Visit note: handling arm for a specialist robot maker that sells through integrators.

They need a six-axis industrial robot arm for loading machine tools and stacking the parts beside them. Their dealers have customers who swap tools and cells often, so every interface has to be a common one. They plan 3,000 a year. It sells in the upper middle of the market: speed wins orders, but a needlessly dear arm won't.

**Work**
- Payload is 8 kg, gripper included, with its centre up to 60 mm ahead of the tool flange and 80 mm off its axis.
- Reach is 927 mm from the swivel axis to the wrist centre.
- Joint speeds, from the base outward, are at least 400, 340, 450, 480, 480 and 850°/s. The base turns at least 150° each way.
- It returns to a point within ±0.03 mm.
- Forearm and wrist go 350 mm into a loading hatch 150 mm square, without rolling there.
- It holds its load when the power fails.

**Surroundings**
- Coolant and chips, IP67, halls up to 40 °C. No wires or hoses on the outside, where they snag.
- Two people lift it into place, so 38 kg at most.

**What it meets**
- Existing pedestals: top 200 mm square, four M10 threads on a 132 mm square. The base must stand wholly on the top; plugs may overhang at the back.
- Tool flange to ISO 9409-1-31.5-4-M5.
- The maker's own control cabinet, with six 200 V servo amplifiers. Its single cable ends in a heavy-duty size 16B plug with 72 contacts.
- Grippers need fifteen signal lines and two 4 mm air lines, brought out at the elbow.

The maker machines and assembles housings. It makes no motors or bearings of its own, and final assembly is by hand at benches, so each screw must be reachable with an ordinary long key.

# The design

**What the joints must hold**

The load weighs 78.5 N. I split the 927 mm of reach into 40 mm from swivel to shoulder, 445 mm of lower arm, and a forearm 440 mm long whose axis lies 40 mm above the elbow: 40 + 445 + √(440² + 40²) = 927. The flange is 80 mm beyond the wrist centre.

At full stretch, with the wrist turned the worst way, the load's centre is 887 + √(140² + 80²) = 1,048 mm from the shoulder, which makes 82 N m. I estimate the links beyond the shoulder at 18.4 kg, and they add about 89 N m. So the shoulder must hold about 171 N m and the elbow about 68. At the bend axis the load's lever is √(140² + 80²) = 161 mm, or 13 N m with the wrist's own weight. Roll sees the same with the wrist bent square. Twist sees 78.5 × 0.08 = 6.3 N m.

Ordinary gearboxes have play, which ±0.03 mm at this reach won't allow, so every axis gets a bought strain wave reducer with a crossed roller output bearing. I count continuous torque as motor × ratio × 0.75, or the reducer's rating if that is lower:

- Shoulder: 750 W, 2.39 N m, 100:1, size 32. That gives 179 N m; the reducer allows 178. A 400 W motor would give 95 and can't hold the arm.
- Elbow: 400 W, 1.27 N m, 80:1, size 25, for 76 N m. A second 750 W motor would put another kilogram at the elbow.
- Roll, bend, twist: 150 W each, for 21, 19 and about 12.5 N m, the last after a small loss in its mitre gears.
- Swivel: 400 W and 90:1, for 85 N m and 281 at peak. It lifts nothing, only accelerates. With about 16 kg m² at full stretch, the peak reaches 400°/s in roughly 0.4 s.

The motors turn up to 7,000 rpm. At 455, 385, 520, 550, 550 and 1,000°/s the fastest, the elbow's, runs at 520 × 80 / 6 = 6,933 rpm. The reducers of shoulder, elbow and twist run in oil because of their input speeds. The bend reducer has only grease at 550 × 80 / 6 = 7,333 rpm, so its heating must be tested; if it runs too hot, its speed must come down toward the 480°/s asked, which is 6,400 rpm. Each motor has a spring-applied brake for power failure.

**A way through for the wires**

With nothing allowed outside, the harness decides the layout. A motor straight under the swivel reducer would be simplest, but it blocks the axis. I take a hollow reducer and put the motor 42 mm to one side, on a spur pair of 30 and 54 teeth. An acetal tube with a 22 mm bore carries the wires up the middle, and they twist along 380 mm between their ties.

The spur pair brings play back. With 0.03 mm at the gear's 27 mm pitch radius, the wrist centre would wander 0.03 / 27 / 50 × 927 = 0.02 mm. So the motor plate swings about one dowel until the play is gone, and is then screwed tight.

For the lower arm I weigh a single beam on one side against two cheeks. The beam is lighter, but leaves the harness to cross both joints in the open. With two cheeks, the left one takes the drive and the right one rides on a thin bearing round a hollow trunnion. At the shoulder the trunnion's bore is 92 mm and the motor's brake drum inside it 56, so 18 mm remains for a bundle about 13 mm thick, except at the small boss that carries its bracket. The loops lie inside the right cheek, under its cover.

Two supports on one axis fight if they are out of line. Each right-hand bearing therefore sits on a hardened stainless sleeve with 0.1 mm of room round the trunnion. Retaining compound fills it while the cheek is bolted up, so the sleeve sets in line with the reducer.

The roll reducer is hollow too. Its motor lies above it in the elbow housing's hump and drives it by a short belt, and the wrist's wires go through a second tube.

**A forearm that fits the hatch**

The two wrist motors could lie lengthwise, but then each needs a bevel pair. Laid across the forearm they need only a belt down each side to the bend axis. A motor is 100 mm long behind its face and its shaft 20 mm, so the stack is 120 mm wide, and 134 over the covers. The second motor lies 41 mm below the first, facing the other way; their frames are 40. The pod is about 111 mm high.

The left belt drives the bend reducer in the fork. The right one turns a cross shaft on the bend axis, and a spiral mitre pair leads round the corner to the twist reducer. The price is that bending also turns the twist input, which the controller must make up for. The wrist hub is 69 mm wide and turns between machined bosses 71 mm apart.

**Castings, covers and fits**

The seven main housings are hollow, with ribs and seats inside. At 3,000 a year a steel mould pays for itself, and in all but the wrist body a sand core forms the hollow, which in most of them a pressure die with solid cores couldn't release. So they are gravity die castings in A356, with walls of about 4.5 to 6 mm and 2.5 mm of stock on most machined faces. The six covers are open shells and are pressure die-cast in A380 from five dies, as the forearm uses one shape twice. The three large motors' plates, the bearing covers and the flange on the roll reducer are 6061-T6, the small motors' slotted plates 5052-H32, wrist shafts and tool flange C45, brackets bent sheet steel.

Aluminium grows away from steel bearings. The shoulder's 116 mm outer ring starts with 0.06 mm of interference and loses 9.5 × 10⁻⁶ × 116 × 50 = 0.055 mm if the motor warms the casting to 70 °C. That leaves 0.005 mm, before the tolerances of ring and bore.

Lip seals close the joints. The covers' gaskets are 1.25 mm nitrile squeezed to 1.

The swivel has a hard stop at 170.7°: a rib on the turret meets a padded 14 mm steel pin. Hit 37 mm above its seat, and with 900 MPa of yield, the pin bends for good at 14³ / 6 × 900 / 37 = 11 kN, or 1,000 N m about the axis, well above the drive's 281. After a runaway it is renewed. But at 455°/s the stretched arm carries 16 / 2 × 7.94² = 504 J, and the pin would need 504 / 11 = 46 mm of travel, more than its 37 mm of height gives. A buffer for about 600 J must replace it, since over the 20° of swing that it may take, the drive can add 281 × 0.35 = 98 J. It must then brake with about 600 / 0.35 = 1,700 N m, so its room, its seat, the arm's bearings and the forearm's screwed joint are still to be checked.

**Putting it together**

The swivel reducer is screwed to the turret on the bench, lowered into the base and screwed from below; the motor plate follows through the floor opening. Shoulder and elbow drives go in from the left as cartridges. Then come the lower arm, the elbow and the cable cheek. The roll reducer first takes a turned flange on twelve M3, with nothing in front of them; in a forearm of one piece they would lie 240 mm behind a hole in the fork and need a special key. The forearm then slides onto the flange's 85 mm spigot, where an O-ring seals it, and six M4 hold it from outside. At 4 kN each, they keep the joint shut up to 6 × 4,000 × (0.065² + 0.0425²) / (4 × 0.065) = 557 N m, and the peaks of elbow and swivel together make at most √(178² + 281²) = 333. Wrist, its two belts, harness and covers come last. The encoder battery sits behind the connector plate, and the board has a second battery socket, so a fresh cell goes in before the old one comes out.

**Against the brief**

- Payload: met on static torque at the elbow, 68 of 76 N m, and in the wrist, 13 of 19 at the bend axis. To be tested at the shoulder: 171 of 178 N m is a thin margin and rests on estimated masses, so the links must be weighed.
- Reach: met, 927 mm.
- Speeds: met by motor speed and gearing. Heating in a continuous cycle is to be tested.
- Swivel range: ±170° with the pin. To be checked with the buffer, as 170.7 − 20 leaves barely the 150° asked.
- Return within ±0.03 mm: to be tested; belts and mitre gears are the doubt.
- Hatch: met, 134 by 111 mm in 150; forearm and wrist reach 434 mm beyond the elbow housing, and 350 are asked.
- Holding without power: a brake on every motor; to be tested under full load.
- IP67: to be tested.
- 40 °C: not shown yet. The castings' temperature beside the motors is to be measured, and the bearing fits tightened if heat and tolerances use them up.
- Mass: 34.4 kg calculated. To be checked with the buffer, the other stops and the lifting brace, which may add 3.6 kg between them.
- Pedestal: met. The four bolt holes lie on the 132 mm square. The foot is 174 mm wide and reaches 87 mm forward, and the connector box 92 mm back. Well above the pedestal's top, the stop pin's boss reaches 103 mm forward; the main socket overhangs to 118 at the back.
- Flange: met, four M5 on a 31.5 mm circle, with a 40 mm spigot.
- Cabinet plug and 200 V supply: met in size, 16B with 72 contacts, and in the motors' voltage. The maker must still tell us the contact order, the encoder protocol and whether its amplifiers give the shoulder's 14 A at peak.
- Gripper lines: met in number, seventeen signals and two air lines. The signals have their own socket at the base and so need a second cable. I have yet to ask whether that suits the maker; if not, they must go on the main plug's fifteen free contacts. Whether the socket, which the elbow has too, is a common type is also to be checked; if it isn't, a common one must replace it at both places.
- No wires or hoses outside: met for the robot's own; the gripper's lines come out at the elbow, as asked.
- Screws within reach of an ordinary long key: met. The forearm's six M4 are tightened before its covers are on. At the sides their heads, which are wider than the key, then pass 53.9 − 3.5 = 50.4 mm from the middle, and the casting ends at 49; above and below they pass at 60 − 3.5 = 56.5, and the casting ends at 55.5. The deepest others, the swivel reducer's M5, sit 147 mm up in the base, whose open floor is 142 mm wide and lets a hand in.
- Price: not costed; to be worked out for 3,000 a year before release.

These weak spots can't stay. Apart from the swivel, no axis has a hard stop, only limits in the controller, and the arm must be held before a brake is released. Shoulder and elbow need padded stops too, sized for the moving arm, and the maker's cabinet must short a motor's windings while its brake is released by hand, so that the arm sinks slowly; whether its amplifiers already do is to be checked. Unbolted, with the forearm level, the robot topples, so it is lifted folded and steadied. A screwed-on brace must hold it folded, with its weight over the foot, until the four M10 are tight. The folded pose and the brace's threads in the castings are still to be worked out.

The model below has no swivel buffer, no stops at shoulder and elbow and no brace yet, and I won't release it before all of them and the cabinet's part are settled.

design.py (build123d, millimetres) builds the pieces and their assembly, and ends with product, the parts list, where each made piece names the folder of its shop programs. Its other words: bodies: what moves as one, the first standing still; joins: how the copies of a body hold; joints: a tree, each at 0 in the pose drawn; couples: gears, screws, belts and cables; order: each copy with the way it comes from, and how far; show: about six seconds of the product at work; stands: false if it is held, hung or bolted down; mounted: what a wall, door or bench holds; yearly: how many are made in a year; spec: the ratings, loads, sizes and flows of such a product; drives: what moves each axis; tools: tool points with their payload; harnesses: wires and cables with their ends, holds and runs, cut to length. Part 1 of 5:

FILE: design.py
"""Six-axis handling arm: 8 kg payload, 927 mm reach. The controller stands in a cabinet of its own and is left out."""
import math
from bisect import bisect
from collections import Counter, defaultdict
from functools import cache
from itertools import accumulate
from typing import NamedTuple

from build123d import *


class Holes(NamedTuple):
    """Like holes that go down from a plane; a counterbore (diameter, height) stands above it, and a passage runs on behind a thread."""
    plane: Plane
    points: list
    d: float
    depth: float
    kind: str = "drilled"
    through: bool = True
    sink: tuple = ()
    passage: float = 0


class Seat(NamedTuple):
    """A stepped bore that goes down from a plane: (diameter, down to depth); an O-ring's groove: (in that diameter, from that depth)."""
    plane: Plane
    steps: list
    groove: tuple = ()


class Turned(NamedTuple):
    """A round piece along z: (diameter, up to z) outside and inside, and the chamfer of its edges."""
    start: float
    outside: list
    inside: list = []
    edge: float = 0.5


class Tube(NamedTuple):
    """A moulded cable tube: (radius, z) outside and inside, from its tip to the top of its collar, and the collar's screws."""
    outside: list
    inside: list
    screws: list = []


class Servo(NamedTuple):
    """An AC servo motor; stator, brake and encoder end so far behind its face; drum and cap are their diameters."""
    frame: float
    corner: float
    pilot: float
    circle: float
    screw: float
    flange: float
    shaft: float
    reach: float
    stator: float
    brake: float
    encoder: float
    drum: float
    cap: float


class Dowels(NamedTuple):
    """Pins that are pressed into a reducer's face, and place what is screwed to it."""
    d: float
    points: list


class CupUnit(NamedTuple):
    """A cup strain wave set on its crossed roller bearing; heights count from the circular spline's back."""
    od: float
    pitch: float
    spline: float
    cup: float
    step: float
    nose: float
    length: float
    output: float
    bore: float
    screw: float
    screws: list
    bolt: float
    bolts: list
    dowel: Dowels
    shaft: float
    hub: tuple


class HollowUnit(NamedTuple):
    """A closed strain wave reducer with a hollow input; heights count from its flange's seat."""
    od: float
    flange: float
    circle: float
    body: float
    depth: float
    face: float
    low: float
    bore: float
    shaft: float
    output: float
    output_circle: float
    screw: float
    dowel: Dowels
    input: float
    input_circle: float


class Clip(NamedTuple):
    """A rubber-lined P-clip: what it holds, where its screw and its legs' end lie, and how far the rubber runs."""
    d: float
    screw: float
    end: float
    run: float
    arc: float


# Metric threads, clearance holes, ISO 4762 heads and keys, counterbores
PITCH = {3: 0.5, 4: 0.7, 5: 0.8, 6: 1, 8: 1.25, 10: 1, 14: 1}
CLEARANCE = {3: 3.4, 4: 4.5, 5: 5.5, 6: 6.6, 8: 9}
HEAD = {3: 5.5, 4: 7, 5: 8.5, 6: 10, 8: 13}
HEX_KEY = {3: 2.5, 4: 3, 5: 4, 6: 5, 8: 6}
COUNTERBORE = {3: 6, 4: 8, 5: 9.5, 6: 11, 8: 15}


def facing(way, x=0, y=0, z=0):
    """The plane through a point that looks that way."""
    normal = Vector(*(float(way[0] + "1") * (way[1] == a) for a in "xyz"))
    return Plane((x, y, z), x_dir=(0, normal.X, 0) if normal.X else (1, 0, 0), z_dir=normal)


def radial(plane, angle, radius, z=0):
    """The plane that looks outward from a round about that plane's normal."""
    return Plane(plane.location * Rot(Z=angle) * facing("+x", radius, 0, z).location)


def polar(radius, angle):
    return radius * math.cos(math.radians(angle)), radius * math.sin(math.radians(angle))


def ring(circle, count, start=0):
    return [polar(circle / 2, start + 360 * k / count) for k in range(count)]


def grid(xs, ys):
    return [(x, y) for k, x in enumerate(xs) for y in ys[::-1 if k % 2 else 1]]


def flipped(points):
    return [(x, -y) for x, y in points]


def shifted(points, by):
    return [(x + by[0], y + by[1]) for x, y in points]


def rotated(points, angle):
    return [polar(math.hypot(x, y), math.degrees(math.atan2(y, x)) + angle) for x, y in points]


def tapped(plane, points, m, depth, through=False):
    return Holes(plane, points, m, depth, "tapped", through)


def cleared(plane, points, m, depth, sink=0):
    return Holes(plane, points, CLEARANCE[m], depth, sink=(COUNTERBORE[m], sink) if sink else ())


def reamed(plane, points, d, depth, through=False):
    return Holes(plane, points, d, depth, "reamed", through)


def sealed(plane, points, depth, sink):
    """Holes for M3 screws with sealing washers under their heads."""
    return Holes(plane, points, CLEARANCE[3], depth, sink=(SEALING_WASHER[1] + 0.1, sink))


def dowel_seats(plane, dowels):
    return reamed(plane, dowels.points, dowels.d - DOWEL_FIT, DOWELS[dowels.d][1])


def dowel_holes(plane, dowels):
    """In the piece that lies on that face of the reducer."""
    long, sunk = DOWELS[dowels.d]
    return reamed(Plane(plane.location * Rot(X=180)), flipped(dowels.points), dowels.d + DOWEL_FIT, long - sunk + 0.3)


def port(plane, passage):
    """For grease or oil; a set screw closes it."""
    return tapped(plane, [(0, 0)], PORT_PLUG, PORT_PLUG + 2.5)._replace(passage=passage)


def zero_mark(plane):
    return Holes(plane, [(0, 0)], *ZERO_MARK, through=False)


# ---------------------------------------------------------------- Sizes

# Axes
SHOULDER_AHEAD, SHOULDER_HIGH = 40, 330
ARM_LENGTH, ROLL_OFFSET, FOREARM_LENGTH, WRIST_LENGTH = 445, 40, 440, 80

# All over
GAP = 1  # between links that turn on each other
GASKET_SHEET, GASKET = 1.25, 1  # as cut, and as squeezed
CORD, GLAND_WIDE, GLAND_DEEP, GLAND_AT = 1.5, 2, 1.2, 2.5  # O-rings and their grooves
SEALING_RING = 1  # under plugs and fittings
SEAL_WIDE = 4  # of the lip seals
STOCK = 2.5  # on the machined faces of gravity die castings
DIE_STOCK = 0.5  # on the rims of die-cast covers
DRAFT = math.tan(math.radians(1.5))
LEAD_IN = 0.5
PLAY, WIDE_PLAY = 0.04, 0.1  # off each spigot; the wider where it or its seat is milled
CLOSE_PLAY = 0.02  # where the spigot centres a gear or a wave generator
PILOT_GRIP, BEARING_GRIP, WRIST_GRIP, SLEEVE_GRIP = 0.008, 0.009, 0.015, 0.025  # of bearing rings in and on steel: k5 to m5
WARM_GRIP = {16: 0.015, 42: 0.03, 106: 0.055, 116: 0.06}  # of outer rings in aluminium, by diameter: they hold up to 70 C
DOWELS, DOWEL_FIT = {3: (8, 4.5), 5: (12, 6), 6: (12, 6)}, 0.02  # ISO 2338 by diameter: length, and depth in the reducer
SEALING_WASHER, PORT_PLUG = (3.1, 6.4, SEALING_RING), 6
ZERO_MARK = (2, 0.8)  # a pair of these lines up across each joint at its zero

# Motors and reducers
SERVO_750 = Servo(frame=80, corner=102, pilot=70, circle=90, screw=5, flange=8, shaft=19, reach=35, stator=52, brake=82, encoder=106, drum=56, cap=44)
SERVO_400 = Servo(frame=60, corner=76, pilot=50, circle=70, screw=5, flange=6, shaft=14, reach=25, stator=54, brake=82, encoder=106, drum=52, cap=44)
SERVO_150 = Servo(frame=40, corner=54, pilot=30, circle=46, screw=4, flange=5, shaft=8, reach=20, stator=56, brake=80, encoder=100, drum=38, cap=36)
SHAFT_SHOULDER, PILOT_HIGH, SMALL_HUB, SET_SCREW = 3.5, 2.5, 12.5, 3
SOCKET_SUNK, SOCKET_APART, SOCKET_FROM_END = 5, 6, 9
KEYS = {19: (6, 20, 3.5), 14: (5, 16, 3), 8: (2, 8, 1.2)}  # DIN 6885 A by shaft: width, length, depth in the shaft
KEY_CHAMFER = {6: 0.3, 5: 0.3, 2: 0.2}
ROLL_UNIT = HollowUnit(od=84, flange=7, circle=74, body=64, depth=28.5, face=20, low=35.5, bore=19, shaft=24, output=54, output_circle=40, screw=3, dowel=Dowels(3, [polar(20, 75)]), input=32, input_circle=25.5)
SHOULDER_UNIT = CupUnit(od=110, pitch=81.3, spline=14, cup=37.8, step=37.5, nose=90, length=48, output=72, bore=26, screw=5, screws=[p for k, p in enumerate(ring(100, 16)) if k % 4 != 2],
                        bolt=8, bolts=ring(56, 8), dowel=Dowels(6, [polar(28, 22.5)]), shaft=19, hub=(34, -7.5, 25))
ELBOW_UNIT = CupUnit(od=85, pitch=63.5, spline=10, cup=31.8, step=33, nose=67, length=42, output=56, bore=22, screw=4, screws=[polar(37.5, a + b) for a in range(0, 360, 90) for b in (-12.5, 0, 12.5)],
                     bolt=6, bolts=ring(42, 8), dowel=Dowels(5, [polar(21, 22.5)]), shaft=14, hub=(25, -7.5, 15))
BEND_UNIT = CupUnit(od=62, pitch=43.2, spline=6.5, cup=17.5, step=21, nose=62, length=24, output=44, bore=13 - PILOT_GRIP, screw=3, screws=ring(54, 8, 22.5),
                    bolt=3, bolts=ring(30, 8, 22.5), dowel=Dowels(3, [(0, 15)]), shaft=8, hub=(16, 0, 9))
TWIST_UNIT = BEND_UNIT._replace(output=36, bore=13, screws=ring(55, 8, 22.5), bolts=[polar(14.5, a + b) for a in (180, 270, 360) for b in (-15, 15)], dowel=Dowels(3, [polar(13.5, 67.5)]), hub=(16, -3.5, 9))
SPLINE_PILOT, SPLINE_DOWELS = (85, 2), Dowels(3, ring(54, 2, 90))  # they centre the shoulder's motor plate and the bend cover
SEAL_LEAD = (1, 3)  # the cone that leads a reducer's housing into its lip seal
# The swivel's hollow unit stands on its housing, and its large outer ring turns; heights count from its seat
SWIVEL_PILOT, SWIVEL_BODY, SWIVEL_RIM, SWIVEL_BORE, SWIVEL_SLEEVE = 85, 115, 142, 36, 45
SWIVEL_LOW, SWIVEL_RIM_FROM, SWIVEL_BODY_TOP, SWIVEL_FACE, SWIVEL_TOP = -10.5, 30, 37.5, 42, 50
SWIVEL_HOUSING = Turned(-3, [(SWIVEL_PILOT, 0), (SWIVEL_BODY, SWIVEL_BODY_TOP)], [(50, 3), (SWIVEL_SLEEVE + 0.1, SWIVEL_BODY_TOP)])
SWIVEL_RING = Turned(SWIVEL_RIM_FROM, [(SWIVEL_RIM, SWIVEL_FACE), (94, SWIVEL_TOP)], [(SWIVEL_BODY + 0.1, SWIVEL_BODY_TOP + 0.3), (SWIVEL_SLEEVE + 1, SWIVEL_TOP)], 0.75)
SWIVEL_SHAFT = Turned(SWIVEL_LOW, [(49, 2.6), (SWIVEL_SLEEVE, SWIVEL_TOP - 4)], [(SWIVEL_BORE, SWIVEL_TOP - 4)], 0.3)
TURRET_BOLTS, TURRET_DOWEL, GEAR_SCREWS, TUBE_SCREWS = ring(132, 12, 15), Dowels(5, [(66, 0)]), ring(42.5, 6), ring(56, 3)
OUTPUT_PROUD = 3  # every output stands so far out of its housing, as a spigot
MOTOR_PLATE = 11

# Base; origin on the floor, on the swivel axis. Rows: height, half width, fullness
BASE_ROWS = [(-STOCK, 87, 4.2), (70, 83, 3.8), (135, 80, 3.3), (180, 78, 2.3), (200 + STOCK, 77.5, 2)]
BASE_TOP, BASE_WALL, FOOT_HIGH = 200, 6, 16
FOOT_SQUARE, FOOT_HOLE, FOOT_RADIUS, FLUTE_RADIUS = 132, 12, 14, 10.5  # for four M10
BOX_BACK, BOX_HALF, BOX_LOW, BOX_HIGH = -92, 47, 5, 180
PANEL, PANEL_WINDOW, PANEL_MIDDLE, PANEL_THICK = (78, 150, 12), (56, 126, 8), 92, 4
FLOOR_RECESS, FLOOR_FLANGE, FLOOR_THICK = 5.5, 17, 2
FLOOR_PLATE, FLOOR_OPENING = (81.5, 82.5), (71, 76)  # half across the sides and across the cut corners
SWIVEL_MODULE, PINION_TEETH, GEAR_TEETH, BACKLASH = 1, 30, 54, 0.015
SWIVEL_CENTRES, SWIVEL_MOTOR_TURN, SWIVEL_PLATE = SWIVEL_MODULE * (PINION_TEETH + GEAR_TEETH) / 2, 45, 12
SWIVEL_SEAT, DECK, GEAR_CASE_LOW, CASE_WALL, PINION_ROOM = 163, 12, 138, 5, [(18, 155), (12, 159)]
GEAR_CASE = ((0, 0), 36, (SWIVEL_CENTRES, 0), PINION_ROOM[0][0] + CASE_WALL, -20, -20)
# The swivel stop: a padded pin, which bends in a runaway and is then renewed; it can't take up that of the stretched arm, so a buffer must replace it
STOP_RADIUS, STOP_TOP, STOP_PAD, STOP_PIN, STOP_ANGLE = 90, 226, 20, 14, 170.7
STOP_SEAT, STOP_SUNK, STOP_BOSS, STOP_GRIP = 176, 32, 13, 0.05
STOP_PIN_SHAPE = Turned(-STOP_SUNK, [(STOP_PIN + STOP_GRIP, STOP_TOP - STOP_SEAT - 2)], edge=1)
SWIVEL_SEAL, SWIVEL_MARK = (SWIVEL_RIM, 149, SEAL_WIDE), 120
FLOOR_SCREWS = grid((-76.5, 76.5), (-24, 24)) + grid((-24, 24), (-76.5, 76.5))
PANEL_SCREWS = grid((-32.5, 32.5), (-66, -22, 22, 66))
SWIVEL_THREADS, SWIVEL_O_RING = ring(100, 16, SWIVEL_MOTOR_TURN + 11.25), SWIVEL_PILOT + 2
SWIVEL_SCREWS = SWIVEL_THREADS[1:-1]  # none over the pinion
CASE_CIRCLE, CASE_BOSS, CASE_REACH = 105, 4.5, 68
CASE_SCREWS = [(52, 35), *(polar(CASE_CIRCLE / 2, angle) for angle in (67.5, 112.5, 180, 247.5, 292.5)), (52, -35)]
CASE_PIVOT = [(0, CASE_CIRCLE / 2)]  # the motor plate is swung about this dowel until the gears run without play, and then screwed tight
FLUTE_FLOOR = math.sqrt(2) * FOOT_SQUARE / 2 - 11.5
BASE_SEAT = Seat(facing("+z", z=BASE_TOP), [(SWIVEL_SEAL[1], 4.5), (SWIVEL_RIM + 2, BASE_TOP - SWIVEL_SEAT), (SWIVEL_PILOT, BASE_TOP - SWIVEL_SEAT + 5)])
GREASE_PORTS = {f"grease {name}": port(radial(Plane.XY, SWIVEL_MOTOR_TURN + angle, FLUTE_FLOOR, SWIVEL_SEAT - DECK / 2), passage) for name, angle, passage in (("inlet", 0, 30), ("outlet", 90, 52))}
BASE_HOLES = {
    "feet": Holes(facing("-z"), grid((-FOOT_SQUARE / 2, FOOT_SQUARE / 2), (-FOOT_SQUARE / 2, FOOT_SQUARE / 2)), FOOT_HOLE, FOOT_HIGH),
    "locating pins": reamed(facing("-z"), [(50, 76), (-50, -76)], 6, 8),
    "bottom plate": tapped(facing("-z", z=FLOOR_RECESS), FLOOR_SCREWS, 4, 8.2),
    "motor plate": tapped(facing("-z", z=GEAR_CASE_LOW), flipped(rotated(CASE_SCREWS, SWIVEL_MOTOR_TURN)), 4, 9.5),
    "motor plate dowel": reamed(facing("-z", z=GEAR_CASE_LOW), flipped(rotated(CASE_PIVOT, SWIVEL_MOTOR_TURN)), 4 - DOWEL_FIT, 8),
    "reducer": cleared(facing("-z", z=SWIVEL_SEAT - DECK + 1), flipped(SWIVEL_SCREWS), 5, DECK - 1)._replace(sink=(11, SWIVEL_SEAT - DECK + 1 - GEAR_CASE_LOW)),
    "stop pin": reamed(facing("+z", z=STOP_SEAT), [(STOP_RADIUS, 0)], STOP_PIN, STOP_SUNK)._replace(sink=(STOP_PAD + 1, 2)),
    **GREASE_PORTS,
    "zero mark": zero_mark(radial(Plane.XY, SWIVEL_MARK, 78.7, BASE_TOP - 7)),
    "connector plate": tapped(facing("-x", BOX_BACK, 0, PANEL_MIDDLE), PANEL_SCREWS, 4, 9.5),
}

# Connector plate, seen from behind
MAIN_SOCKET_AT, MAIN_FLANGE, MAIN_CUT_OUT = (0, 16), (43, 113, 5), (35, 82, 3)  # heavy-duty size 16B: screws 103 x 32
MAIN_SOCKET_SCREWS, MAIN_CONTACTS, MAIN_EARTHS = grid((-16, 16), (-51.5, 51.5)), [(x, y) for y in range(-22, 23, 4) for x in range(-10, 11, 4)], [(0, 30), (0, -30)]
FITTINGS_AT = -51
USER_THREAD, AIR_THREAD, USER_REACH, AIR_REACH = 14, 10, 14, 14
PANEL_HOLES = {
    "main socket": tapped(facing("+z", z=PANEL_THICK), shifted(MAIN_SOCKET_SCREWS, MAIN_SOCKET_AT), 4, PANEL_THICK, True),
    "user socket": tapped(facing("+z", z=PANEL_THICK), [(0, FITTINGS_AT)], USER_THREAD, PANEL_THICK, True),
    "air unions": tapped(facing("+z", z=PANEL_THICK), [(-19, FITTINGS_AT), (19, FITTINGS_AT)], AIR_THREAD, PANEL_THICK, True),
    "earth": tapped(facing("-z"), [(0, 33)], 4, PANEL_THICK, True),
}

# Swivel drive
TUBE_SEAL, TUBE_ROOT, PINION_WAY = (26, 34, SEAL_WIDE), 28.8, 34
SWIVEL_MOTOR_SCREWS = shifted(ring(SERVO_400.circle, 4, 45), (SWIVEL_CENTRES, 0))
BRACKET_SCREWS, BOARD_BRACKET_SCREWS = [(-21, -7), (-21, 7)], [(40, -10), (40, 10)]
HOLDER_TURN = SWIVEL_MOTOR_TURN - 180  # board and battery face the connector plate, and come out through its window
EARTH_HOLE, EARTH_RING, EARTH_WASHER = (-36, 22), 0.8, (4.3, 8, 0.5)
SWIVEL_PLATE_SEATS = {
    "motor pilot": Seat(facing("-z", SWIVEL_CENTRES), [(SERVO_400.pilot, 3), (PINION_WAY, SWIVEL_PLATE + 0.5)]),
    "tube seal": Seat(facing("+z", z=SWIVEL_PLATE), [(TUBE_SEAL[1], TUBE_SEAL[2] + 0.5), (28, SWIVEL_PLATE + 0.5)]),
}
SWIVEL_PLATE_HOLES = {
    "rim": cleared(facing("-z"), CASE_SCREWS, 4, SWIVEL_PLATE),
    "dowel": reamed(facing("-z"), flipped(CASE_PIVOT), 4 + DOWEL_FIT, SWIVEL_PLATE, True),
    "motor": tapped(facing("-z"), SWIVEL_MOTOR_SCREWS, 5, 7.2),  # blind: the other side holds the grease
    "brackets": tapped(facing("-z"), BRACKET_SCREWS + rotated(BOARD_BRACKET_SCREWS, HOLDER_TURN), 4, 7.8),
    "earth": tapped(facing("-z"), [EARTH_HOLE], 4, 7.8),
}
PINION = Turned(SHAFT_SHOULDER, [(24, 15.5), (SWIVEL_MODULE * (PINION_TEETH + 2), 26)], [(SERVO_400.shaft, 26)], 0.3)
SWIVEL_GEAR = Turned(-10, [(SWIVEL_MODULE * (GEAR_TEETH + 2), 0), (SWIVEL_BORE - CLOSE_PLAY, 3)], [(30, 3)], 0.3)
SWIVEL_GEAR_HOLES = {"input shaft": cleared(facing("-z", z=-10), GEAR_SCREWS, 3, 10)}
TUBE_COLLAR, TUBE_TIP, TUBE_SPIGOT = 3, GEAR_CASE_LOW - 8 - SWIVEL_SEAT - SWIVEL_TOP, (SWIVEL_SLEEVE + 1 - WIDE_PLAY) / 2
SWIVEL_TUBE = Tube([(12.4, TUBE_TIP), (TUBE_SEAL[0] / 2, TUBE_TIP + 1.5), (TUBE_SEAL[0] / 2, TUBE_TIP + 4.5), (TUBE_ROOT / 2, 0), (TUBE_SPIGOT - 2, 0), (TUBE_SPIGOT - 1.8, -2.5), (TUBE_SPIGOT - 0.05, -2.5), (TUBE_SPIGOT, 0),
                    (32.9, 0), (33, TUBE_COLLAR)], [(11, TUBE_TIP), (12.5, 1), (14.1, TUBE_COLLAR)], TUBE_SCREWS)

# Turret; origin on the swivel axis, in its lower face
TURRET_LOW = BASE_TOP + GAP
PIVOT_HIGH = SHOULDER_HIGH - TURRET_LOW
COLLAR_RADIUS, COLLAR_HIGH, NECK_RADIUS, TURRET_WALL = 77, 27, 72.5, 5.5
TURRET_RING, LUG_TIP = (53, 24), STOP_RADIUS + 7  # the ring that takes the reducer's screws: inner radius and height
BARREL_HALF, SHOULDER_RADIUS, ELBOW_RADIUS = 50, 63, 57
LEDGE_HIGH, LEDGE_FALL = 62, 18  # the neck's sides are cut back above this line, for the cheeks
SLOPE_ANGLE, SLOPE_OUT, HATCH_DOWN = 40, 58, 61  # the turret's back
HATCH, HATCH_WINDOW = (76, 64, 12), (54, 42, 13)
HATCH_SCREWS = grid((-29, 29), (-23, 23))
SLOPE = Plane((SHOULDER_AHEAD, 0, PIVOT_HIGH), x_dir=(0, -1, 0), z_dir=(-polar(1, SLOPE_ANGLE)[0], 0, polar(1, SLOPE_ANGLE)[1]))
HATCH_PLANE = Plane(SLOPE.location * Pos(0, -HATCH_DOWN, SLOPE_OUT))
OUTPUT_FACE = 77  # of the shoulder and elbow reducers, from the arm's middle
SHOULDER_SEAT, ELBOW_SEAT = (OUTPUT_FACE - unit.length - MOTOR_PLATE for unit in (SHOULDER_UNIT, ELBOW_UNIT))
SHOULDER_MOTOR_TURN, ELBOW_MOTOR_TURN, MOTOR_WAY, SEAT_RING, ELBOW_RING = 45, -90, (82, 82, 13), 12, 12
SHOULDER_BEARING, ELBOW_BEARING, BEARING_FROM = (100, 116, 8), (90, 106, 8), 56
TRUNNION_END, TRUNNION_WALL = 64.5, 4
# A hardened sleeve carries each trunnion's bearing and seal. It is bonded on as the cheek is bolted up, and so sets in line with the reducer
SLEEVE_WALL, SEAL_STEP, BOND_GAP = 1.5, 2, 0.2
SHOULDER_SLEEVE, ELBOW_SLEEVE = (Turned(BARREL_HALF + BOND_GAP / 2, [(d + SEAL_STEP, BEARING_FROM), (d + SLEEVE_GRIP, TRUNNION_END)], [(d - 2 * SLEEVE_WALL, TRUNNION_END)]) for d, *_ in (SHOULDER_BEARING, ELBOW_BEARING))
SHOULDER_TRUNNION, ELBOW_TRUNNION = (sleeve.inside[0][0] - BOND_GAP for sleeve in (SHOULDER_SLEEVE, ELBOW_SLEEVE))
SHOULDER_SLEEVE_SEAL, ELBOW_SLEEVE_SEAL = ((d + SEAL_STEP, od, SEAL_WIDE) for d, od, _ in (SHOULDER_BEARING, ELBOW_BEARING))
SHOULDER_SEAL, ELBOW_SEAL = (SHOULDER_UNIT.od, 117, SEAL_WIDE), (ELBOW_UNIT.od, 95, SEAL_WIDE)
# A boss in each trunnion carries the bracket that the harness is tied to
TAIL_BRACKET_SCREWS, TAIL_BOSS = [(7.5, 0), (14, 0)], 4
SHOULDER_TAIL_SEAT, ELBOW_TAIL_SEAT = (Plane(facing("-y", x, -TRUNNION_END, z).location * Rot(Z=turn) * Pos(0, radius)) for x, z, turn, radius in ((SHOULDER_AHEAD, PIVOT_HIGH, 125, 37), (0, 0, -90, 32)))
SHOULDER_DRAIN, ELBOW_DRAIN, DRAIN_SEAT, ARM_MARK = 56.25, 60, 6.5, 20  # degrees under the level; the drain screws' seats lie so far outside the reducers
SHOULDER_LEFT = facing("+y", SHOULDER_AHEAD, 0, PIVOT_HIGH)
TURRET_JOINT = facing("+z", z=SWIVEL_SEAT + SWIVEL_FACE - TURRET_LOW)
TURRET_SEATS = {
    "swivel reducer": Seat(facing("-z"), [(SWIVEL_RIM, TURRET_JOINT.origin.Z)]),
    "reducer": Seat(SHOULDER_LEFT.offset(BARREL_HALF), [(SHOULDER_UNIT.od, BARREL_HALF - SHOULDER_SEAT)], (SHOULDER_UNIT.od, GLAND_AT)),
}
TURRET_HOLES = {
    "swivel reducer": tapped(facing("-z", z=TURRET_JOINT.origin.Z), TURRET_BOLTS, 5, 14.5),
    "dowel": dowel_holes(TURRET_JOINT, TURRET_DOWEL),
    "reducer": tapped(SHOULDER_LEFT.offset(SHOULDER_SEAT), rotated(SHOULDER_UNIT.screws, SHOULDER_MOTOR_TURN), 5, SEAT_RING + 2),
    "bracket": tapped(SHOULDER_TAIL_SEAT, TAIL_BRACKET_SCREWS, 3, 7),
    "cover": tapped(HATCH_PLANE, HATCH_SCREWS, 4, 7.5),
    **{f"{name} lifting eye": tapped(radial(Plane.XY, angle, COLLAR_RADIUS - 2, COLLAR_HIGH / 2), [(0, 0)], 8, 14)._replace(sink=(20, 2)) for name, angle in (("left", 90), ("right", -90))},  # for DIN 580 M8
    "oil drain": cleared(radial(SHOULDER_LEFT, SHOULDER_DRAIN, SHOULDER_UNIT.od / 2 + DRAIN_SEAT, SHOULDER_SEAT + MOTOR_PLATE / 2), [(0, 0)], 4, DRAIN_SEAT, 3),
    "swivel mark": zero_mark(radial(Plane.XY, SWIVEL_MARK, COLLAR_RADIUS, 6)),
    "shoulder mark": zero_mark(radial(SHOULDER_LEFT, ARM_MARK, SHOULDER_RADIUS - 1, BARREL_HALF - 7)),
}
SHOULDER_PLATE = Turned(0, [(SHOULDER_UNIT.od - WIDE_PLAY, MOTOR_PLATE)], [(SERVO_750.pilot, MOTOR_PLATE - SPLINE_PILOT[1] - 0.5), (SPLINE_PILOT[0], MOTOR_PLATE)])
ELBOW_PLATE = Turned(0, [(ELBOW_UNIT.od - CLOSE_PLAY, MOTOR_PLATE)], [(SERVO_400.pilot, 3), (36, MOTOR_PLATE)])
SHOULDER_PLATE_HOLES, ELBOW_PLATE_HOLES = ({
    "reducer": cleared(facing("-z"), unit.screws, unit.screw, MOTOR_PLATE),
    "motor": tapped(facing("-z"), ring(servo.circle, 4, 45), servo.screw, 7.2),  # blind: the other side holds the oil
    "sump": Holes(facing("+z", z=MOTOR_PLATE), [polar(unit.pitch / 2 - 1.5, angle)], 3, MOTOR_PLATE / 2 + 0.5, through=False),
    "oil drain": tapped(radial(Plane.XY, angle, unit.od / 2, MOTOR_PLATE / 2), [(0, 0)], 4, 9.6)._replace(passage=(unit.od - unit.pitch) / 2 + 2),
} for unit, servo, angle in ((SHOULDER_UNIT, SERVO_750, SHOULDER_DRAIN - SHOULDER_MOTOR_TURN), (ELBOW_UNIT, SERVO_400, ELBOW_DRAIN - ELBOW_MOTOR_TURN)))

# Lower arm; origin on the shoulder axis. A cheek: two round ends, the radius of its back and of its hollow front
CHEEK = ((0, 0), SHOULDER_RADIUS, (0, ARM_LENGTH), ELBOW_RADIUS, 1950, -420)
CHEEK_INSIDE, CHEEK_SEAM, CHEEK_RIM, CHEEK_SCREW_INSET, CHEEK_SCREWS = BARREL_HALF + GAP, 84, 11, 6.5, 12
CHEEK_ROWS = [(CHEEK_INSIDE, -2500, -305), (58, 11000, -350), (67, 2700, -393), (76, 2100, -413), (CHEEK_SEAM + STOCK, *CHEEK[4:])]
TRAY_ROWS = [(56.5, 11000, -350), (63, 2700, -393), (73, 2100, -413), (CHEEK_SEAM + STOCK + 2, *CHEEK[4:])]
BRIDGE_JOINT, BRIDGE_END, STUB_FLOOR, ARM_WALL = -36, 14, 9, 5
BRIDGE_ROWS = [(BRIDGE_JOINT - STOCK, 143, 212, 5.2), (0, 141, 214, 4.5), (30, 137, 220, 4), (55, 128, 234, 3.6), (74, 112, 262, 3.3)]  # y, lower and upper centre, inset
STUB_ROWS = [(BRIDGE_JOINT + STOCK, 143, 212, 5.3), (-47, 139, 218, 4.7), (-61, 128, 235, 4), (-74, 112, 262, 3.3)]
BRIDGE_BOLTS, BRIDGE_DOWELS = [(-48, 136), (-11, 136), (-50, 216), (-18, 216)], [(-29, 122), (-34, 231)]
CLIP_SEAT, CLIP_AT, CLIP_PAD, ARM_CLIP = -74, [(-35, 180), (-37, 262)], (44, 17), Clip(12, 13.5, 19.5, 5.93, 289)
JACKING_SCREWS, CLAMP_RING = [(-31, 156), (-33, 198)], 4
ARM_SEATS = {
    "shoulder": Seat(facing("-y", y=CHEEK_INSIDE), [(SHOULDER_SEAL[1], 4.5), (SHOULDER_UNIT.od + 2, 21.5), (SHOULDER_UNIT.nose + 2, 24), (SHOULDER_UNIT.output, OUTPUT_FACE - CHEEK_INSIDE)]),
    "elbow": Seat(facing("-y", 0, CHEEK_INSIDE, ARM_LENGTH), [(ELBOW_SEAL[1], 4.5), (ELBOW_UNIT.od + 2, 22), (ELBOW_UNIT.nose + 2, 24), (ELBOW_UNIT.output, OUTPUT_FACE - CHEEK_INSIDE)]),
}
ARM_HOLES = {
    "shoulder output": cleared(facing("+y", y=CHEEK_SEAM), SHOULDER_UNIT.bolts, 8, CHEEK_SEAM - OUTPUT_FACE),
    "elbow output": cleared(facing("+y", 0, CHEEK_SEAM, ARM_LENGTH), ELBOW_UNIT.bolts, 6, CHEEK_SEAM - OUTPUT_FACE),
    "filler plugs": tapped(facing("+y", y=CHEEK_SEAM), [(0, 0), (0, -ARM_LENGTH)], 10, CHEEK_SEAM - OUTPUT_FACE, True),
    "bridge": tapped(facing("-y", y=BRIDGE_JOINT), BRIDGE_BOLTS, 8, BRIDGE_END, True),
    "dowels": reamed(facing("-y", y=BRIDGE_JOINT), BRIDGE_DOWELS, 6 - DOWEL_FIT, 10),
    **{f"{name} dowel": reamed(facing("+y", 0, CHEEK_SEAM, z), pin.points, pin.d + DOWEL_FIT, CHEEK_SEAM - OUTPUT_FACE, True) for name, z, pin in (("shoulder", 0, SHOULDER_UNIT.dowel), ("elbow", ARM_LENGTH, ELBOW_UNIT.dowel))},
    **{f"{name} mark": zero_mark(radial(facing("+y", z=z), ARM_MARK, radius - 0.6, CHEEK_INSIDE + 7)) for name, z, radius in (("shoulder", 0, SHOULDER_RADIUS), ("elbow", ARM_LENGTH, ELBOW_RADIUS))},
}
CHEEK_SEATS = {name: Seat(facing("+y", 0, -CHEEK_INSIDE, z), [(od - WARM_GRIP[od], BEARING_FROM + wide - CHEEK_INSIDE), (od - 5, TRUNNION_END + GAP - CHEEK_INSIDE)])
               for name, z, (_, od, wide) in (("shoulder", 0, SHOULDER_BEARING), ("elbow", ARM_LENGTH, ELBOW_BEARING))}
CHEEK_HOLES = {
    "bridge": cleared(facing("-y", y=BRIDGE_JOINT - STUB_FLOOR), BRIDGE_BOLTS, 8, STUB_FLOOR, 2),
    "dowels": reamed(facing("+y", y=BRIDGE_JOINT), flipped(BRIDGE_DOWELS), 6 + DOWEL_FIT, STUB_FLOOR + 2, True),
    "jacking screws": tapped(facing("+y", y=BRIDGE_JOINT), flipped(JACKING_SCREWS), 6, STUB_FLOOR + 2, True),  # they press the cheek off for service
    "clips": tapped(facing("-y", y=CLIP_SEAT), shifted(CLIP_AT, (ARM_CLIP.screw, 0)), 5, 10),
    "earth": tapped(facing("-y", y=CLIP_SEAT), shifted(CLIP_AT[:1], (-16, 0)), 4, 8.5),
}

# Elbow housing; origin on the elbow axis. Rows: x, lowest and highest z, half width, fullness
ELBOW_BACK, ROLL_SEAT, ELBOW_WALL = -60, 85.5, 4.5
ELBOW_ROWS = [(ELBOW_BACK - STOCK, -33, 103, 47, 2.9), (-35, -38, 103, 48, 2.9), (0, -40, 103, 48.5, 2.9), (38, -33, 102, 48.5, 2.8), (66, -12, 92, 48.5, 2.2), (ROLL_SEAT + STOCK, -8.5, 88.5, 48.5, 2.05)]
HUMP_ROWS = [(-54, 60, 99, 18, 3), (-38, 60, 108, 27, 4), (0, 60, 110, 28, 4), (42, 60, 110, 28, 4), (58, 60, 101, 25, 3.5), (72, 60, 86, 16, 3)]
PAD_HIGH, PAD_THICK, USER_AT, AIR_AT = 94, 11, (12, -36), [(12, 36), (-10, 36)]
BULKHEAD, BULKHEAD_THICK, BULKHEAD_LOW, BELT_WAY, NOSE_THICK, ROLL_O_RING = 34, 6, 26, 44, 12, 79
ELBOW_MOTOR_WAY, ELBOW_BOSS = (64, 64, 11), 48
BACK_SCREWS = [(x * side, z) for x, z in ((29, 87), (41, 35), (29, -17)) for side in (-1, 1)]
ROLL_PLATE_SCREWS, ROLL_BRACKET_SCREWS, ROLL_BRACKET_HIGH = [(-28, 65), (28, 65)], [(-27, -7), (-27, 7)], 42.5
BULKHEAD_SPOTS = [((0, 65), (71, 22, 10.5)), ((24, 43), (22, 30, 10.5))]  # milled flat for the motor plate and the bracket
ELBOW_SEATS = {
    "elbow reducer": Seat(facing("+y", y=BARREL_HALF), [(ELBOW_UNIT.od, BARREL_HALF - ELBOW_SEAT)], (ELBOW_UNIT.od, GLAND_AT)),
    "roll reducer": Seat(facing("+x", ROLL_SEAT, 0, ROLL_OFFSET), [(ROLL_UNIT.body, NOSE_THICK + 1)]),
}
ELBOW_HOLES = {
    "elbow reducer": tapped(facing("+y", y=ELBOW_SEAT), ELBOW_UNIT.screws, 4, ELBOW_RING, True),
    "roll reducer": tapped(facing("+x", ROLL_SEAT, 0, ROLL_OFFSET), ring(ROLL_UNIT.circle, 12), 3, 6.5),
    "cover": tapped(facing("-x", ELBOW_BACK), BACK_SCREWS, 4, 7.5),
    "motor plate": tapped(facing("-x", BULKHEAD), ROLL_PLATE_SCREWS, 4, BULKHEAD_THICK, True),
    "bracket": tapped(facing("-x", BULKHEAD), [(-x, ROLL_BRACKET_HIGH + y) for x, y in ROLL_BRACKET_SCREWS], 4, BULKHEAD_THICK, True),
    "tail bracket": tapped(ELBOW_TAIL_SEAT, TAIL_BRACKET_SCREWS, 3, 7),
    "oil drain": cleared(radial(facing("+y"), ELBOW_DRAIN, ELBOW_UNIT.od / 2 + DRAIN_SEAT, ELBOW_SEAT + MOTOR_PLATE / 2), [(0, 0)], 4, DRAIN_SEAT, 8),
    "elbow mark": zero_mark(radial(facing("+y"), ARM_MARK, ELBOW_RADIUS - 1, BARREL_HALF - 7)),
    "roll mark": zero_mark(facing("+y", ROLL_SEAT - 5, ELBOW_ROWS[-1][3], ROLL_OFFSET)),
    "user socket": tapped(facing("+z", z=PAD_HIGH), [USER_AT], USER_THREAD, PAD_THICK, True)._replace(sink=(18, 6)),
    "air unions": tapped(facing("+z", z=PAD_HIGH), AIR_AT, AIR_THREAD, PAD_THICK, True)._replace(sink=(15, 6)),
}

# Belts HTD 3M, 6 wide: teeth of the motor's pulley, of the driven one and of the belt
BELT_PITCH, BELT_WIDE, BELT_BACK, BELT_LAND, GROOVE_DEEP, GROOVE_WIDE = 3, 6, 0.8, 0.38, 1.28, 1.9
BELT_TOOTH = [(0.35, 1.15), (0.65, 0.94), (0.85, 0.55), (0.95, 0)]
MOTOR_PULLEY_TEETH, BELT_FROM_MOTOR, PULLEY_FROM_MOTOR = 28, 16, 5.5
ROLL_BELT, BEND_BELT, TWIST_BELT = (MOTOR_PULLEY_TEETH, 40, 58), (MOTOR_PULLEY_TEETH, 26, 116), (MOTOR_PULLEY_TEETH, 20, 113)


def pitch_radius(teeth):
    return teeth * BELT_PITCH / (2 * math.pi)


def over_teeth(teeth):
    return round(2 * (pitch_radius(teeth) - BELT_LAND), 2)


def centres(belt):
    a, b = pitch_radius(belt[0]), pitch_radius(belt[1])
    straight = belt[2] * BELT_PITCH - math.pi * (a + b)
    return (straight + math.sqrt(straight ** 2 - 8 * (a - b) ** 2)) / 4


ROLL_PULLEY = Turned(-9, [(over_teeth(ROLL_BELT[1]), -0.5), (41, 3)], [(18, 0), (ROLL_UNIT.input, 3)], 0.3)
ROLL_PULLEY_HOLES = {"input shaft": cleared(facing("-z", z=-5.5), ring(ROLL_UNIT.input_circle, 6), 3, 5.5, 3.5)}
SLOTTED_PLATE, SLOT_TRAVEL = 5, 3

# Forearm; origin on the roll axis, over the elbow axis
FOREARM_START, ROLL_FACE, TUBE_RADIUS, FOREARM_WALL, ROLL_WEB = ROLL_SEAT + GAP, ROLL_SEAT + ROLL_UNIT.face, 48, 4.5, 7
POD = ((243, 0), 46, (FOREARM_LENGTH, 0), 37, 600, 600)
POD_SEAM, POD_SWELL, POD_FRAME, POD_SCREW_INSET = 49, 6, 8, 4.5
POD_SCREWS_AT = (232, 296, 360, 424)
FORK_HALF, FORK_ROOT, FORK_CORNER, FORK_WALL = 38.5, 356, 8, 8
FORK_FACE, FORK_BOSS, FORK_STOCK = 35.5, 36, 1.5  # a machined boss on each cheek faces the wrist's hub
COVER_SEAT, COVER_THICK, COVER_ROOM = 42, 6.5, 0.8  # of the two bearing covers on the bend axis
COVER_TAIL, COVER_SCREWS = (-36, 25), [(-43.5, -13), (-53, -8), (-53, 8), (-43.5, 13)]
FORK_PAD, FORK_PAD_AT, FORK_PAD_FACE = (20, 37, 6), -48.5, 32
WRIST_MOTOR_FACE, WRIST_MOTOR_HIGH, WRIST_MOTOR_AT, LEDGE_THICK = 40, 20.5, 308, 8
WRIST_PLATE_SCREWS = grid((-29.5, 29.5), (-6, 6))
FOREARM_BRACKET_AT, FOREARM_BRACKET_LOW = 246, 6
LEDGE_SPOTS = {1: ((288, 21), (116, 26, 5.5)), -1: ((308, 21), (76, 26, 5.5))}
ROLL_SEAL, ROLL_TUBE_SEAT, BEND_MARK = (ROLL_UNIT.od, 90, SEAL_WIDE), 30, -60
# A flange on the roll reducer carries the forearm, whose screws stand outside the tube; a key passes along the casting to each
FOREARM_JOINT, JOINT_RIM, JOINT_SPIGOT, JOINT_GRIP, JOINT_THREAD = ROLL_FACE + 1, 65, 85, 8, 10
JOINT_SCREWS, JOINT_DOWEL = [polar(60, angle) for angle in (26, 90, 154, 206, 270, 334)], Dowels(3, [polar(60, 58)])
ROLL_FLANGE = Turned(FOREARM_START, [(2 * TUBE_RADIUS, FOREARM_JOINT - JOINT_THREAD), (2 * JOINT_RIM, FOREARM_JOINT), (JOINT_SPIGOT - PLAY, ROLL_FACE + ROLL_WEB)],
                     [(ROLL_SEAL[1], FOREARM_START + 4.5), (ROLL_UNIT.od + 2, FOREARM_START + 10.5), (ROLL_UNIT.body + 2, FOREARM_START + 17), (ROLL_UNIT.output, ROLL_FACE), (ROLL_TUBE_SEAT, ROLL_FACE + TUBE_COLLAR + 0.2), (22, ROLL_FACE + ROLL_WEB)])
ROLL_FLANGE_HOLES = {
    "reducer": cleared(facing("+z", z=ROLL_FACE + ROLL_WEB), ring(ROLL_UNIT.output_circle, 12), 3, ROLL_WEB),
    "reducer dowel": dowel_holes(facing("+z", z=ROLL_FACE), ROLL_UNIT.dowel),
    "forearm": tapped(facing("+z", z=FOREARM_JOINT), JOINT_SCREWS, 4, JOINT_THREAD, True),
    "forearm dowel": dowel_seats(facing("+z", z=FOREARM_JOINT), JOINT_DOWEL),
    "zero mark": zero_mark(facing("+x", TUBE_RADIUS, 0, FOREARM_START + 7)),
}
FOREARM_SEATS = {
    "roll flange": Seat(facing("-x", FOREARM_JOINT), [(JOINT_SPIGOT, ROLL_FACE + ROLL_WEB + 0.5 - FOREARM_JOINT)], (JOINT_SPIGOT, GLAND_AT)),
    **{f"{name} cheek": Seat(facing(way, FOREARM_LENGTH, side * COVER_SEAT), [(BEND_UNIT.od, COVER_SEAT - FORK_FACE + FORK_STOCK + 0.5)], (BEND_UNIT.od, GLAND_AT)) for name, way, side in (("left", "+y", 1), ("right", "-y", -1))},
}
FOREARM_HOLES = {
    "roll flange": cleared(facing("+x", FOREARM_JOINT + JOINT_GRIP), JOINT_SCREWS, 4, JOINT_GRIP, 1.5),
    "roll flange dowel": dowel_holes(facing("+x", FOREARM_JOINT), JOINT_DOWEL),
    "bend mark": zero_mark(radial(facing("+y", FOREARM_LENGTH), BEND_MARK, POD[3] + 0.5, COVER_SEAT)),
    "bracket": tapped(facing("+y", y=WRIST_MOTOR_FACE), [(FOREARM_BRACKET_AT + y, x + FOREARM_BRACKET_LOW) for x, y in BRACKET_SCREWS], 4, LEDGE_THICK, True),
    **{f"{name} motor plate": tapped(facing(way, WRIST_MOTOR_AT, side * WRIST_MOTOR_FACE, side * WRIST_MOTOR_HIGH), WRIST_PLATE_SCREWS, 4, LEDGE_THICK, True) for name, way, side in (("left", "+y", 1), ("right", "-y", -1))},
    **{f"{name} bearing cover": tapped(facing(way, FOREARM_LENGTH, side * COVER_SEAT), COVER_SCREWS, 4, 6.6) for name, way, side in (("left", "+y", 1), ("right", "-y", -1))},
}
ROLL_TUBE = Tube([(8.2, -72), (8.95, 0), (ROLL_TUBE_SEAT / 2 - 0.2, 0), (ROLL_TUBE_SEAT / 2 - 0.12, TUBE_COLLAR)], [(6.6, -72), (7.4, 1), (9, TUBE_COLLAR)])

# Wrist; origin where the last three axes meet
HUB_RADIUS, HUB_HALF, NECK, END_RING, FLARE_FROM, WRIST_FACE, CAP_END = 36.5, FORK_FACE - GAP, 34, 37, 45, 60, WRIST_LENGTH - 6.5
BEND_FACE, BEND_SEAL, BEVEL_ROOM = COVER_SEAT - BEND_UNIT.length, (BEND_UNIT.od, 67, 3), 11.5
TWIST_SEAT, TWIST_BACK = 41, 46
CROSS_SCREWS, CROSS_SEAT, CROSS_BORE = ring(46, 4, 45), 28, 38
SHAFT_BEARING, PILOT_BEARING, WRIST_BEARING = (8, 16, 5), (6, 13, 5), (30, 42, 7)  # 688, 686, 6806
MITRE_TEETH, MITRE_MODULE, MITRE_SPIRAL, MITRE_FACE, MITRE_BACK, MITRE_SCREW_AT = 20, 1, 35, 4.5, 22.5, 16
MITRE_LEAD = round(math.pi * (math.sqrt(2) * MITRE_MODULE * MITRE_TEETH - MITRE_FACE) / math.tan(math.radians(MITRE_SPIRAL)))
CROSS_BEARINGS, TWIST_BEARINGS, SNAP_GROOVE = (MITRE_BACK, 39.5), (MITRE_BACK, 37.5), (16.8, 1.3)
CROSS_GROOVE, TWIST_GROOVE = ((*SNAP_GROOVE, bearings[1] + SHAFT_BEARING[2]) for bearings in (CROSS_BEARINGS, TWIST_BEARINGS))
SHAFT_COLLAR = 10
CROSS_SEAL = (SHAFT_COLLAR, SHAFT_BEARING[1], SEAL_WIDE)  # mitre gears and twist reducer share an oil bath
PULLEY_SCREW_AT = WRIST_MOTOR_FACE + BELT_FROM_MOTOR
PULLEY_FACE, PULLEY_KEY_AT = (PULLEY_SCREW_AT - 4, PULLEY_SCREW_AT + 4), PULLEY_SCREW_AT - 1
WRIST_SEATS = {
    "bend reducer": Seat(facing("+y", y=HUB_HALF), [(BEND_SEAL[1], 3.5), (BEND_UNIT.od + 2, HUB_HALF - BEND_FACE - 2), (BEND_UNIT.output, HUB_HALF - BEND_FACE)]),
    "cross cartridge": Seat(facing("-y", y=-HUB_HALF), [(55, HUB_HALF - CROSS_SEAT), (CROSS_BORE, HUB_HALF + BEVEL_ROOM)], (CROSS_BORE, HUB_HALF - CROSS_SEAT + 4)),
    "twist reducer": Seat(facing("+x", WRIST_FACE), [(TWIST_UNIT.od, WRIST_FACE - TWIST_SEAT), (30, 40), (24, 47)], (TWIST_UNIT.od, GLAND_AT)),
}
OIL_PORTS = {f"oil {name}": port(radial(facing("-y"), angle, HUB_RADIUS + 0.5), HUB_RADIUS + 1.5 - CROSS_BORE / 2) for name, angle in (("inlet", 150), ("outlet", 210))}
WRIST_HOLES = {
    "bend output": sealed(facing("-y", y=BEND_FACE - 3.5), BEND_UNIT.bolts, 3.5, 3),
    "bend dowel": dowel_holes(facing("-y", y=BEND_FACE), BEND_UNIT.dowel._replace(points=flipped(BEND_UNIT.dowel.points))),
    "cross cartridge": tapped(facing("-y", y=-CROSS_SEAT), CROSS_SCREWS, 3, 7),
    "twist reducer": tapped(facing("+x", TWIST_SEAT), TWIST_UNIT.screws, 3, 6.5),
    **OIL_PORTS,
    "zero mark": zero_mark(radial(facing("+y"), BEND_MARK, HUB_RADIUS - 0.2, HUB_HALF - 6)),
}
JOURNAL = SHAFT_BEARING[0] + BEARING_GRIP
CROSS_CARTRIDGE = Turned(21, [(CROSS_BORE - PLAY, CROSS_SEAT), (54, 33), (33, 35.5), (WRIST_BEARING[0] + WRIST_GRIP, 47)], [(14, MITRE_BACK), (SHAFT_BEARING[1], 47)], 0.3)
CROSS_CARTRIDGE_HOLES = {"flange": cleared(facing("+z", z=CROSS_SEAT + 2), CROSS_SCREWS, 3, 2, 3)}
TWIST_CARTRIDGE = Turned(21, [(22, TWIST_SEAT), (TWIST_UNIT.od - CLOSE_PLAY, TWIST_BACK)], [(14, MITRE_BACK), (SHAFT_BEARING[1], TWIST_BACK)], 0.3)
TWIST_CARTRIDGE_HOLES = {
    "flange": cleared(facing("+z", z=TWIST_BACK), TWIST_UNIT.screws, 3, TWIST_BACK - TWIST_SEAT),
    "oil ways": Holes(facing("+z", z=TWIST_BACK), ring(26.5, 4), 3, TWIST_BACK - TWIST_SEAT),
}
CROSS_SHAFT = Turned(7.5, [(JOURNAL, MITRE_BACK + 5), (SHAFT_COLLAR, CROSS_BEARINGS[1]), (JOURNAL, PULLEY_FACE[1])], edge=0.3)
TWIST_SHAFT = Turned(7.5, [(JOURNAL, MITRE_BACK + 5), (SHAFT_COLLAR, TWIST_BEARINGS[1]), (JOURNAL, TWIST_BACK + 8.5)], edge=0.3)
TWIST_SHAFT_HOLES = {"end screw": tapped(facing("+z", z=TWIST_BACK + 8.5), [(0, 0)], 3, 6)}
BEND_SHAFT = Turned(BEND_FACE + 1, [(PILOT_BEARING[0] + PILOT_GRIP, BEND_FACE + 6), (8, BEND_FACE + 7), (SHAFT_COLLAR, COVER_SEAT - 9), (JOURNAL, PULLEY_FACE[1])], edge=0.3)
BEND_KEY_AT, TWIST_KEY_AT = COVER_SEAT - 4.3, TWIST_BACK + 3
BEND_PULLEY = Turned(COVER_SEAT + 5, [(SMALL_HUB, PULLEY_FACE[0]), (over_teeth(BEND_BELT[1]), PULLEY_FACE[1])], [(8, PULLEY_FACE[1])], 0.3)
TWIST_PULLEY = Turned(CROSS_BEARINGS[1] + 5, [(SMALL_HUB, PULLEY_FACE[0]), (over_teeth(TWIST_BELT[1]), PULLEY_FACE[1])], [(8, PULLEY_FACE[1])], 0.3)
BEND_PULLEY_HOLES, TWIST_PULLEY_HOLES = ({"set screw": tapped(facing("+x", over_teeth(belt[1]) / 2, 0, PULLEY_SCREW_AT), [(0, 0)], 3, over_teeth(belt[1]) / 2 - 3.5, True)} for belt in (BEND_BELT, TWIST_BELT))
TAIL_SCREWS = cleared(facing("+z", z=2.5), COVER_SCREWS, 4, 2.5, 4)
BEND_COVER_SEAT = Seat(facing("-z"), [(SHAFT_BEARING[1] - WARM_GRIP[SHAFT_BEARING[1]], SHAFT_BEARING[2]), (14, COVER_THICK + 0.5)])
BEND_COVER_HOLES = {"tail": TAIL_SCREWS, "reducer": cleared(facing("+z", z=3), BEND_UNIT.screws, 3, 3, 3.5), "dowels": dowel_holes(Plane.XY, SPLINE_DOWELS)}
SUPPORT_SPIGOT = 6
SUPPORT_COVER_SEAT = Seat(facing("-z", z=-SUPPORT_SPIGOT), [(WRIST_BEARING[1] - WARM_GRIP[WRIST_BEARING[1]], SEAL_WIDE + WRIST_BEARING[2]), (39, SUPPORT_SPIGOT + COVER_THICK + 0.5)])

# Tool flange to ISO 9409-1-31.5-4-M5
TWIST_FACE, FLANGE_SPIGOT, FLANGE_BORE, FLANGE_CIRCLE = TWIST_BACK + TWIST_UNIT.length, 40, 20, 31.5
TOOL_FLANGE = Turned(TWIST_FACE - 2, [(FLANGE_SPIGOT - 0.02, WRIST_LENGTH)], [(TWIST_UNIT.output, TWIST_FACE), (0, WRIST_LENGTH - 6), (FLANGE_BORE, WRIST_LENGTH)], 0.4)
TOOL_FLANGE_HOLES = {
    "reducer": sealed(facing("+z", z=TWIST_FACE + 5.5), TWIST_UNIT.bolts, 5.5, 4.5),
    "reducer dowel": dowel_holes(facing("+z", z=TWIST_FACE), TWIST_UNIT.dowel),
    "tool": tapped(facing("+z", z=WRIST_LENGTH), ring(FLANGE_CIRCLE, 4, 45), 5, 6.5),
    "dowel": reamed(facing("+z", z=WRIST_LENGTH), [(0, FLANGE_CIRCLE / 2)], 5, 6),
}
FLANGE_SEAL, CAP_SEAT, CAP_GROOVE = (FLANGE_SPIGOT, 46, SEAL_WIDE), CAP_END - SEAL_WIDE - 0.2, (TWIST_UNIT.od + 2 * GLAND_DEEP, GLAND_WIDE, WRIST_FACE + 1.7)
WRIST_CAP = Turned(WRIST_FACE + 0.2, [(2 * END_RING, CAP_END)], [(TWIST_UNIT.od + PLAY, TWIST_FACE - OUTPUT_PROUD), (42, CAP_SEAT), (FLANGE_SEAL[1], CAP_END)])
WRIST_CAP_HOLES = {
    "screws": sealed(facing("+z", z=CAP_SEAT), TWIST_UNIT.screws, CAP_SEAT - TWIST_FACE + OUTPUT_PROUD, CAP_END - CAP_SEAT),
    "zero mark": zero_mark(facing("+z", 0, FLANGE_SEAL[1] / 2 + 3, CAP_END)),  # beside the flange's dowel hole
}

# Covers: height, width of the rounded edge, wall, screw, height of the screws' seats
ARM_CROWN, POD_CROWN, HATCH_CROWN, BACK_CROWN = (22, 36, 2.5, 4, 5), (17, 24, 2, 3, 2.5), (10, 10, 2.5, 4, 5), (34, 30, 2.5, 4, 5)

# Sheet brackets and the encoder board
SHEET, SHEET_BEND = 2, 2
BRACKET_LEG, BRACKET_FOOT, BRACKET_HIGH, BRACKET_WIDE, TIE_HIGH, TIE_NECK = -11, -27, 42, 24, 29.5, 10
TAIL_LEG, TAIL_FOOT, TAIL_HIGH, TAIL_WIDE, TAIL_TIE, ROLL_FOOT = -2.5, 18, 14, 14, 8.5, -32
BASE_BRACKET_HIGH, BASE_TIE, TIE_NOTCH = 60, 52, 5
HOLDER_LEG, HOLDER_FOOT, HOLDER_HIGH, HOLDER_WIDE = 30, 44.5, 91, 54
BOARD, BOARD_THICK, BOARD_AT, STANDOFF = (54, 44, 2), 1.6, 68, 6
BOARD_SCREWS = grid((-22, 22), (-17, 17))
BOARD_SOCKETS, ENCODER_RAILS = {"J1": (-11, -14), "J2": (0, 13), "J3": (12, -14), "J4": (2, -14)}, ("+5V", "GND", "VBAT", "GND")
BATTERY, BATTERY_AT = (14.5, 50.5), (0, 22)
CLINCH_NUT = Turned(-0.9, [(6.4, 0), (8.7, 2)], [(5, 2)], 0.05)
CLINCH_STANDOFF = Turned(0, [(4.2, SHEET + STANDOFF)], [(3, SHEET + STANDOFF)], 0.05)
CELL_CLIP = Clip(14, 14.5, 20.5, 6.5, 292)  # its rubber squeezes the cell

CLIP_BAND, CLIP_LINER, CLIP_WIDE, CLIP_BEND, CLIP_TOP = 0.8, 1.5, 12, 1.5, 1.8


# ---------------------------------------------------------------- Forms and features

def section(x, y0, y1, half, n):
    """The outline across X at x: y0 to y1, and half to each side of the parting z = 0, from which it leans by the draft. n: 2 an ellipse, 6 nearly square."""
    y, wide, lean, edges = (y0 + y1) / 2, (y1 - y0) / 2, DRAFT * half, []
    turns = [k * math.pi / 400 for k in range(401)]
    rise = [math.sin(t) ** (2 / n) if 0 < k < 400 else 0 for k, t in enumerate(turns)]
    for high in (half, -half):
        fine = [Vector(x, y + (wide - lean * r) * math.copysign(abs(math.cos(t)) ** (2 / n), math.cos(t)), high * r) for t, r in zip(turns, rise)]
        run = [0, *accumulate((b - a).length for a, b in zip(fine, fine[1:]))]
        spots = [(bisect(run, s := run[-1] * k / 12) - 1, s) for k in range(1, 12)]
        points = [fine[0], *(fine[i] + (fine[i + 1] - fine[i]) * ((s - run[i]) / (run[i + 1] - run[i])) for i, s in spots), fine[-1]]
        ways = [Vector(0, -lean, way * high).normalized() * (run[-1] / 12) for way in (1, -1)]
        edges.append(Edge.make_spline(points, ways, parameters=list(range(13)), scale=False))
    return Wire(edges)


def even(rows, count=12):
    """Rows at even steps, on curves that pass through the given ones and never overshoot them."""
    steps = [b[0] - a[0] for a, b in zip(rows, rows[1:])]
    rates = [[(v - u) / h for u, v in zip(a, b)] for a, b, h in zip(rows, rows[1:], steps)]
    slopes = [rates[0], *([2 * p * q / (p + q) if p * q > 0 else 0 for p, q in zip(a, b)] for a, b in zip(rates, rates[1:])), rates[-1]]
    for i in range(count):
        s, k = i * sum(steps) / (count - 1), 0
        while k < len(steps) - 1 and s > steps[k]:
            s, k = s - steps[k], k + 1
        t, h = s / steps[k], steps[k]
        yield [(1 + 2 * t) * (1 - t) ** 2 * a + t * (1 - t) ** 2 * h * p + t * t * (3 - 2 * t) * b + t * t * (t - 1) * h * q for a, b, p, q in zip(rows[k], rows[k + 1], slopes[k], slopes[k + 1])]


def body(rows, at, wall=0):
    """A smooth solid through rows (x, y0, y1, half, n); with a wall, the room inside it."""
    return Solid.make_loft([at * section(x, y0 + wall, y1 - wall, half - wall, n) for x, y0, y1, half, n in even(rows)])


def flank(a, ra, b, rb, radius, side):
    """The centre of the arc that touches two circles on their left (1) or right (-1); a negative radius is hollow."""
    a, b = Vector(a), Vector(b)
    run = (b - a).length
    u, p, q = (b - a) / run, abs(radius - ra), abs(radius - rb)
    along = (p * p - q * q + run * run) / (2 * run)
    return a + u * along + Vector(u.Y, -u.X) * side * math.copysign(math.sqrt(p * p - along * along), radius)


def lozenge(a, ra, b, rb, left, right, inset=0):
    """Two round ends and the two arcs that join them."""
    a, b = Vector(a), Vector(b)
    u, sides = (b - a).normalized(), []
    for radius, side in ((left, 1), (right, -1)):
        centre = flank(a, ra, b, rb, radius, side)
        first, last = (a - centre).normalized(), (b - centre).normalized()
        sides.append([centre + way * abs(radius - inset) for way in (first, (first + last).normalized(), last)])
    l, r = sides
    return Wire([Edge.make_three_point_arc(*arc) for arc in (r, (r[2], b + u * (rb - inset), l[2]), l[::-1], (l[0], a - u * (ra - inset), r[0]))])


def oblong(wide, high, radius, inset=0):
    with BuildSketch() as outline:
        RectangleRounded(wide - 2 * inset, high - 2 * inset, radius - inset)
    return outline.wire()


def octagon(side, corner, inset=0):
    with BuildSketch() as outline:
        Rectangle(2 * (side - inset), 2 * (side - inset))
        Rectangle(2 * (corner - inset), 2 * (corner - inset), rotation=45, mode=Mode.INTERSECT)
        fillet(outline.vertices(), 14 - inset)
    return outline.wire()


def across(y, outline):
    """An outline in x and z, set at y."""
    return facing("-y", y=y) * outline


def prism(plane, outline, length):
    return Solid.extrude(plane * Face(outline), plane.z_dir * length)
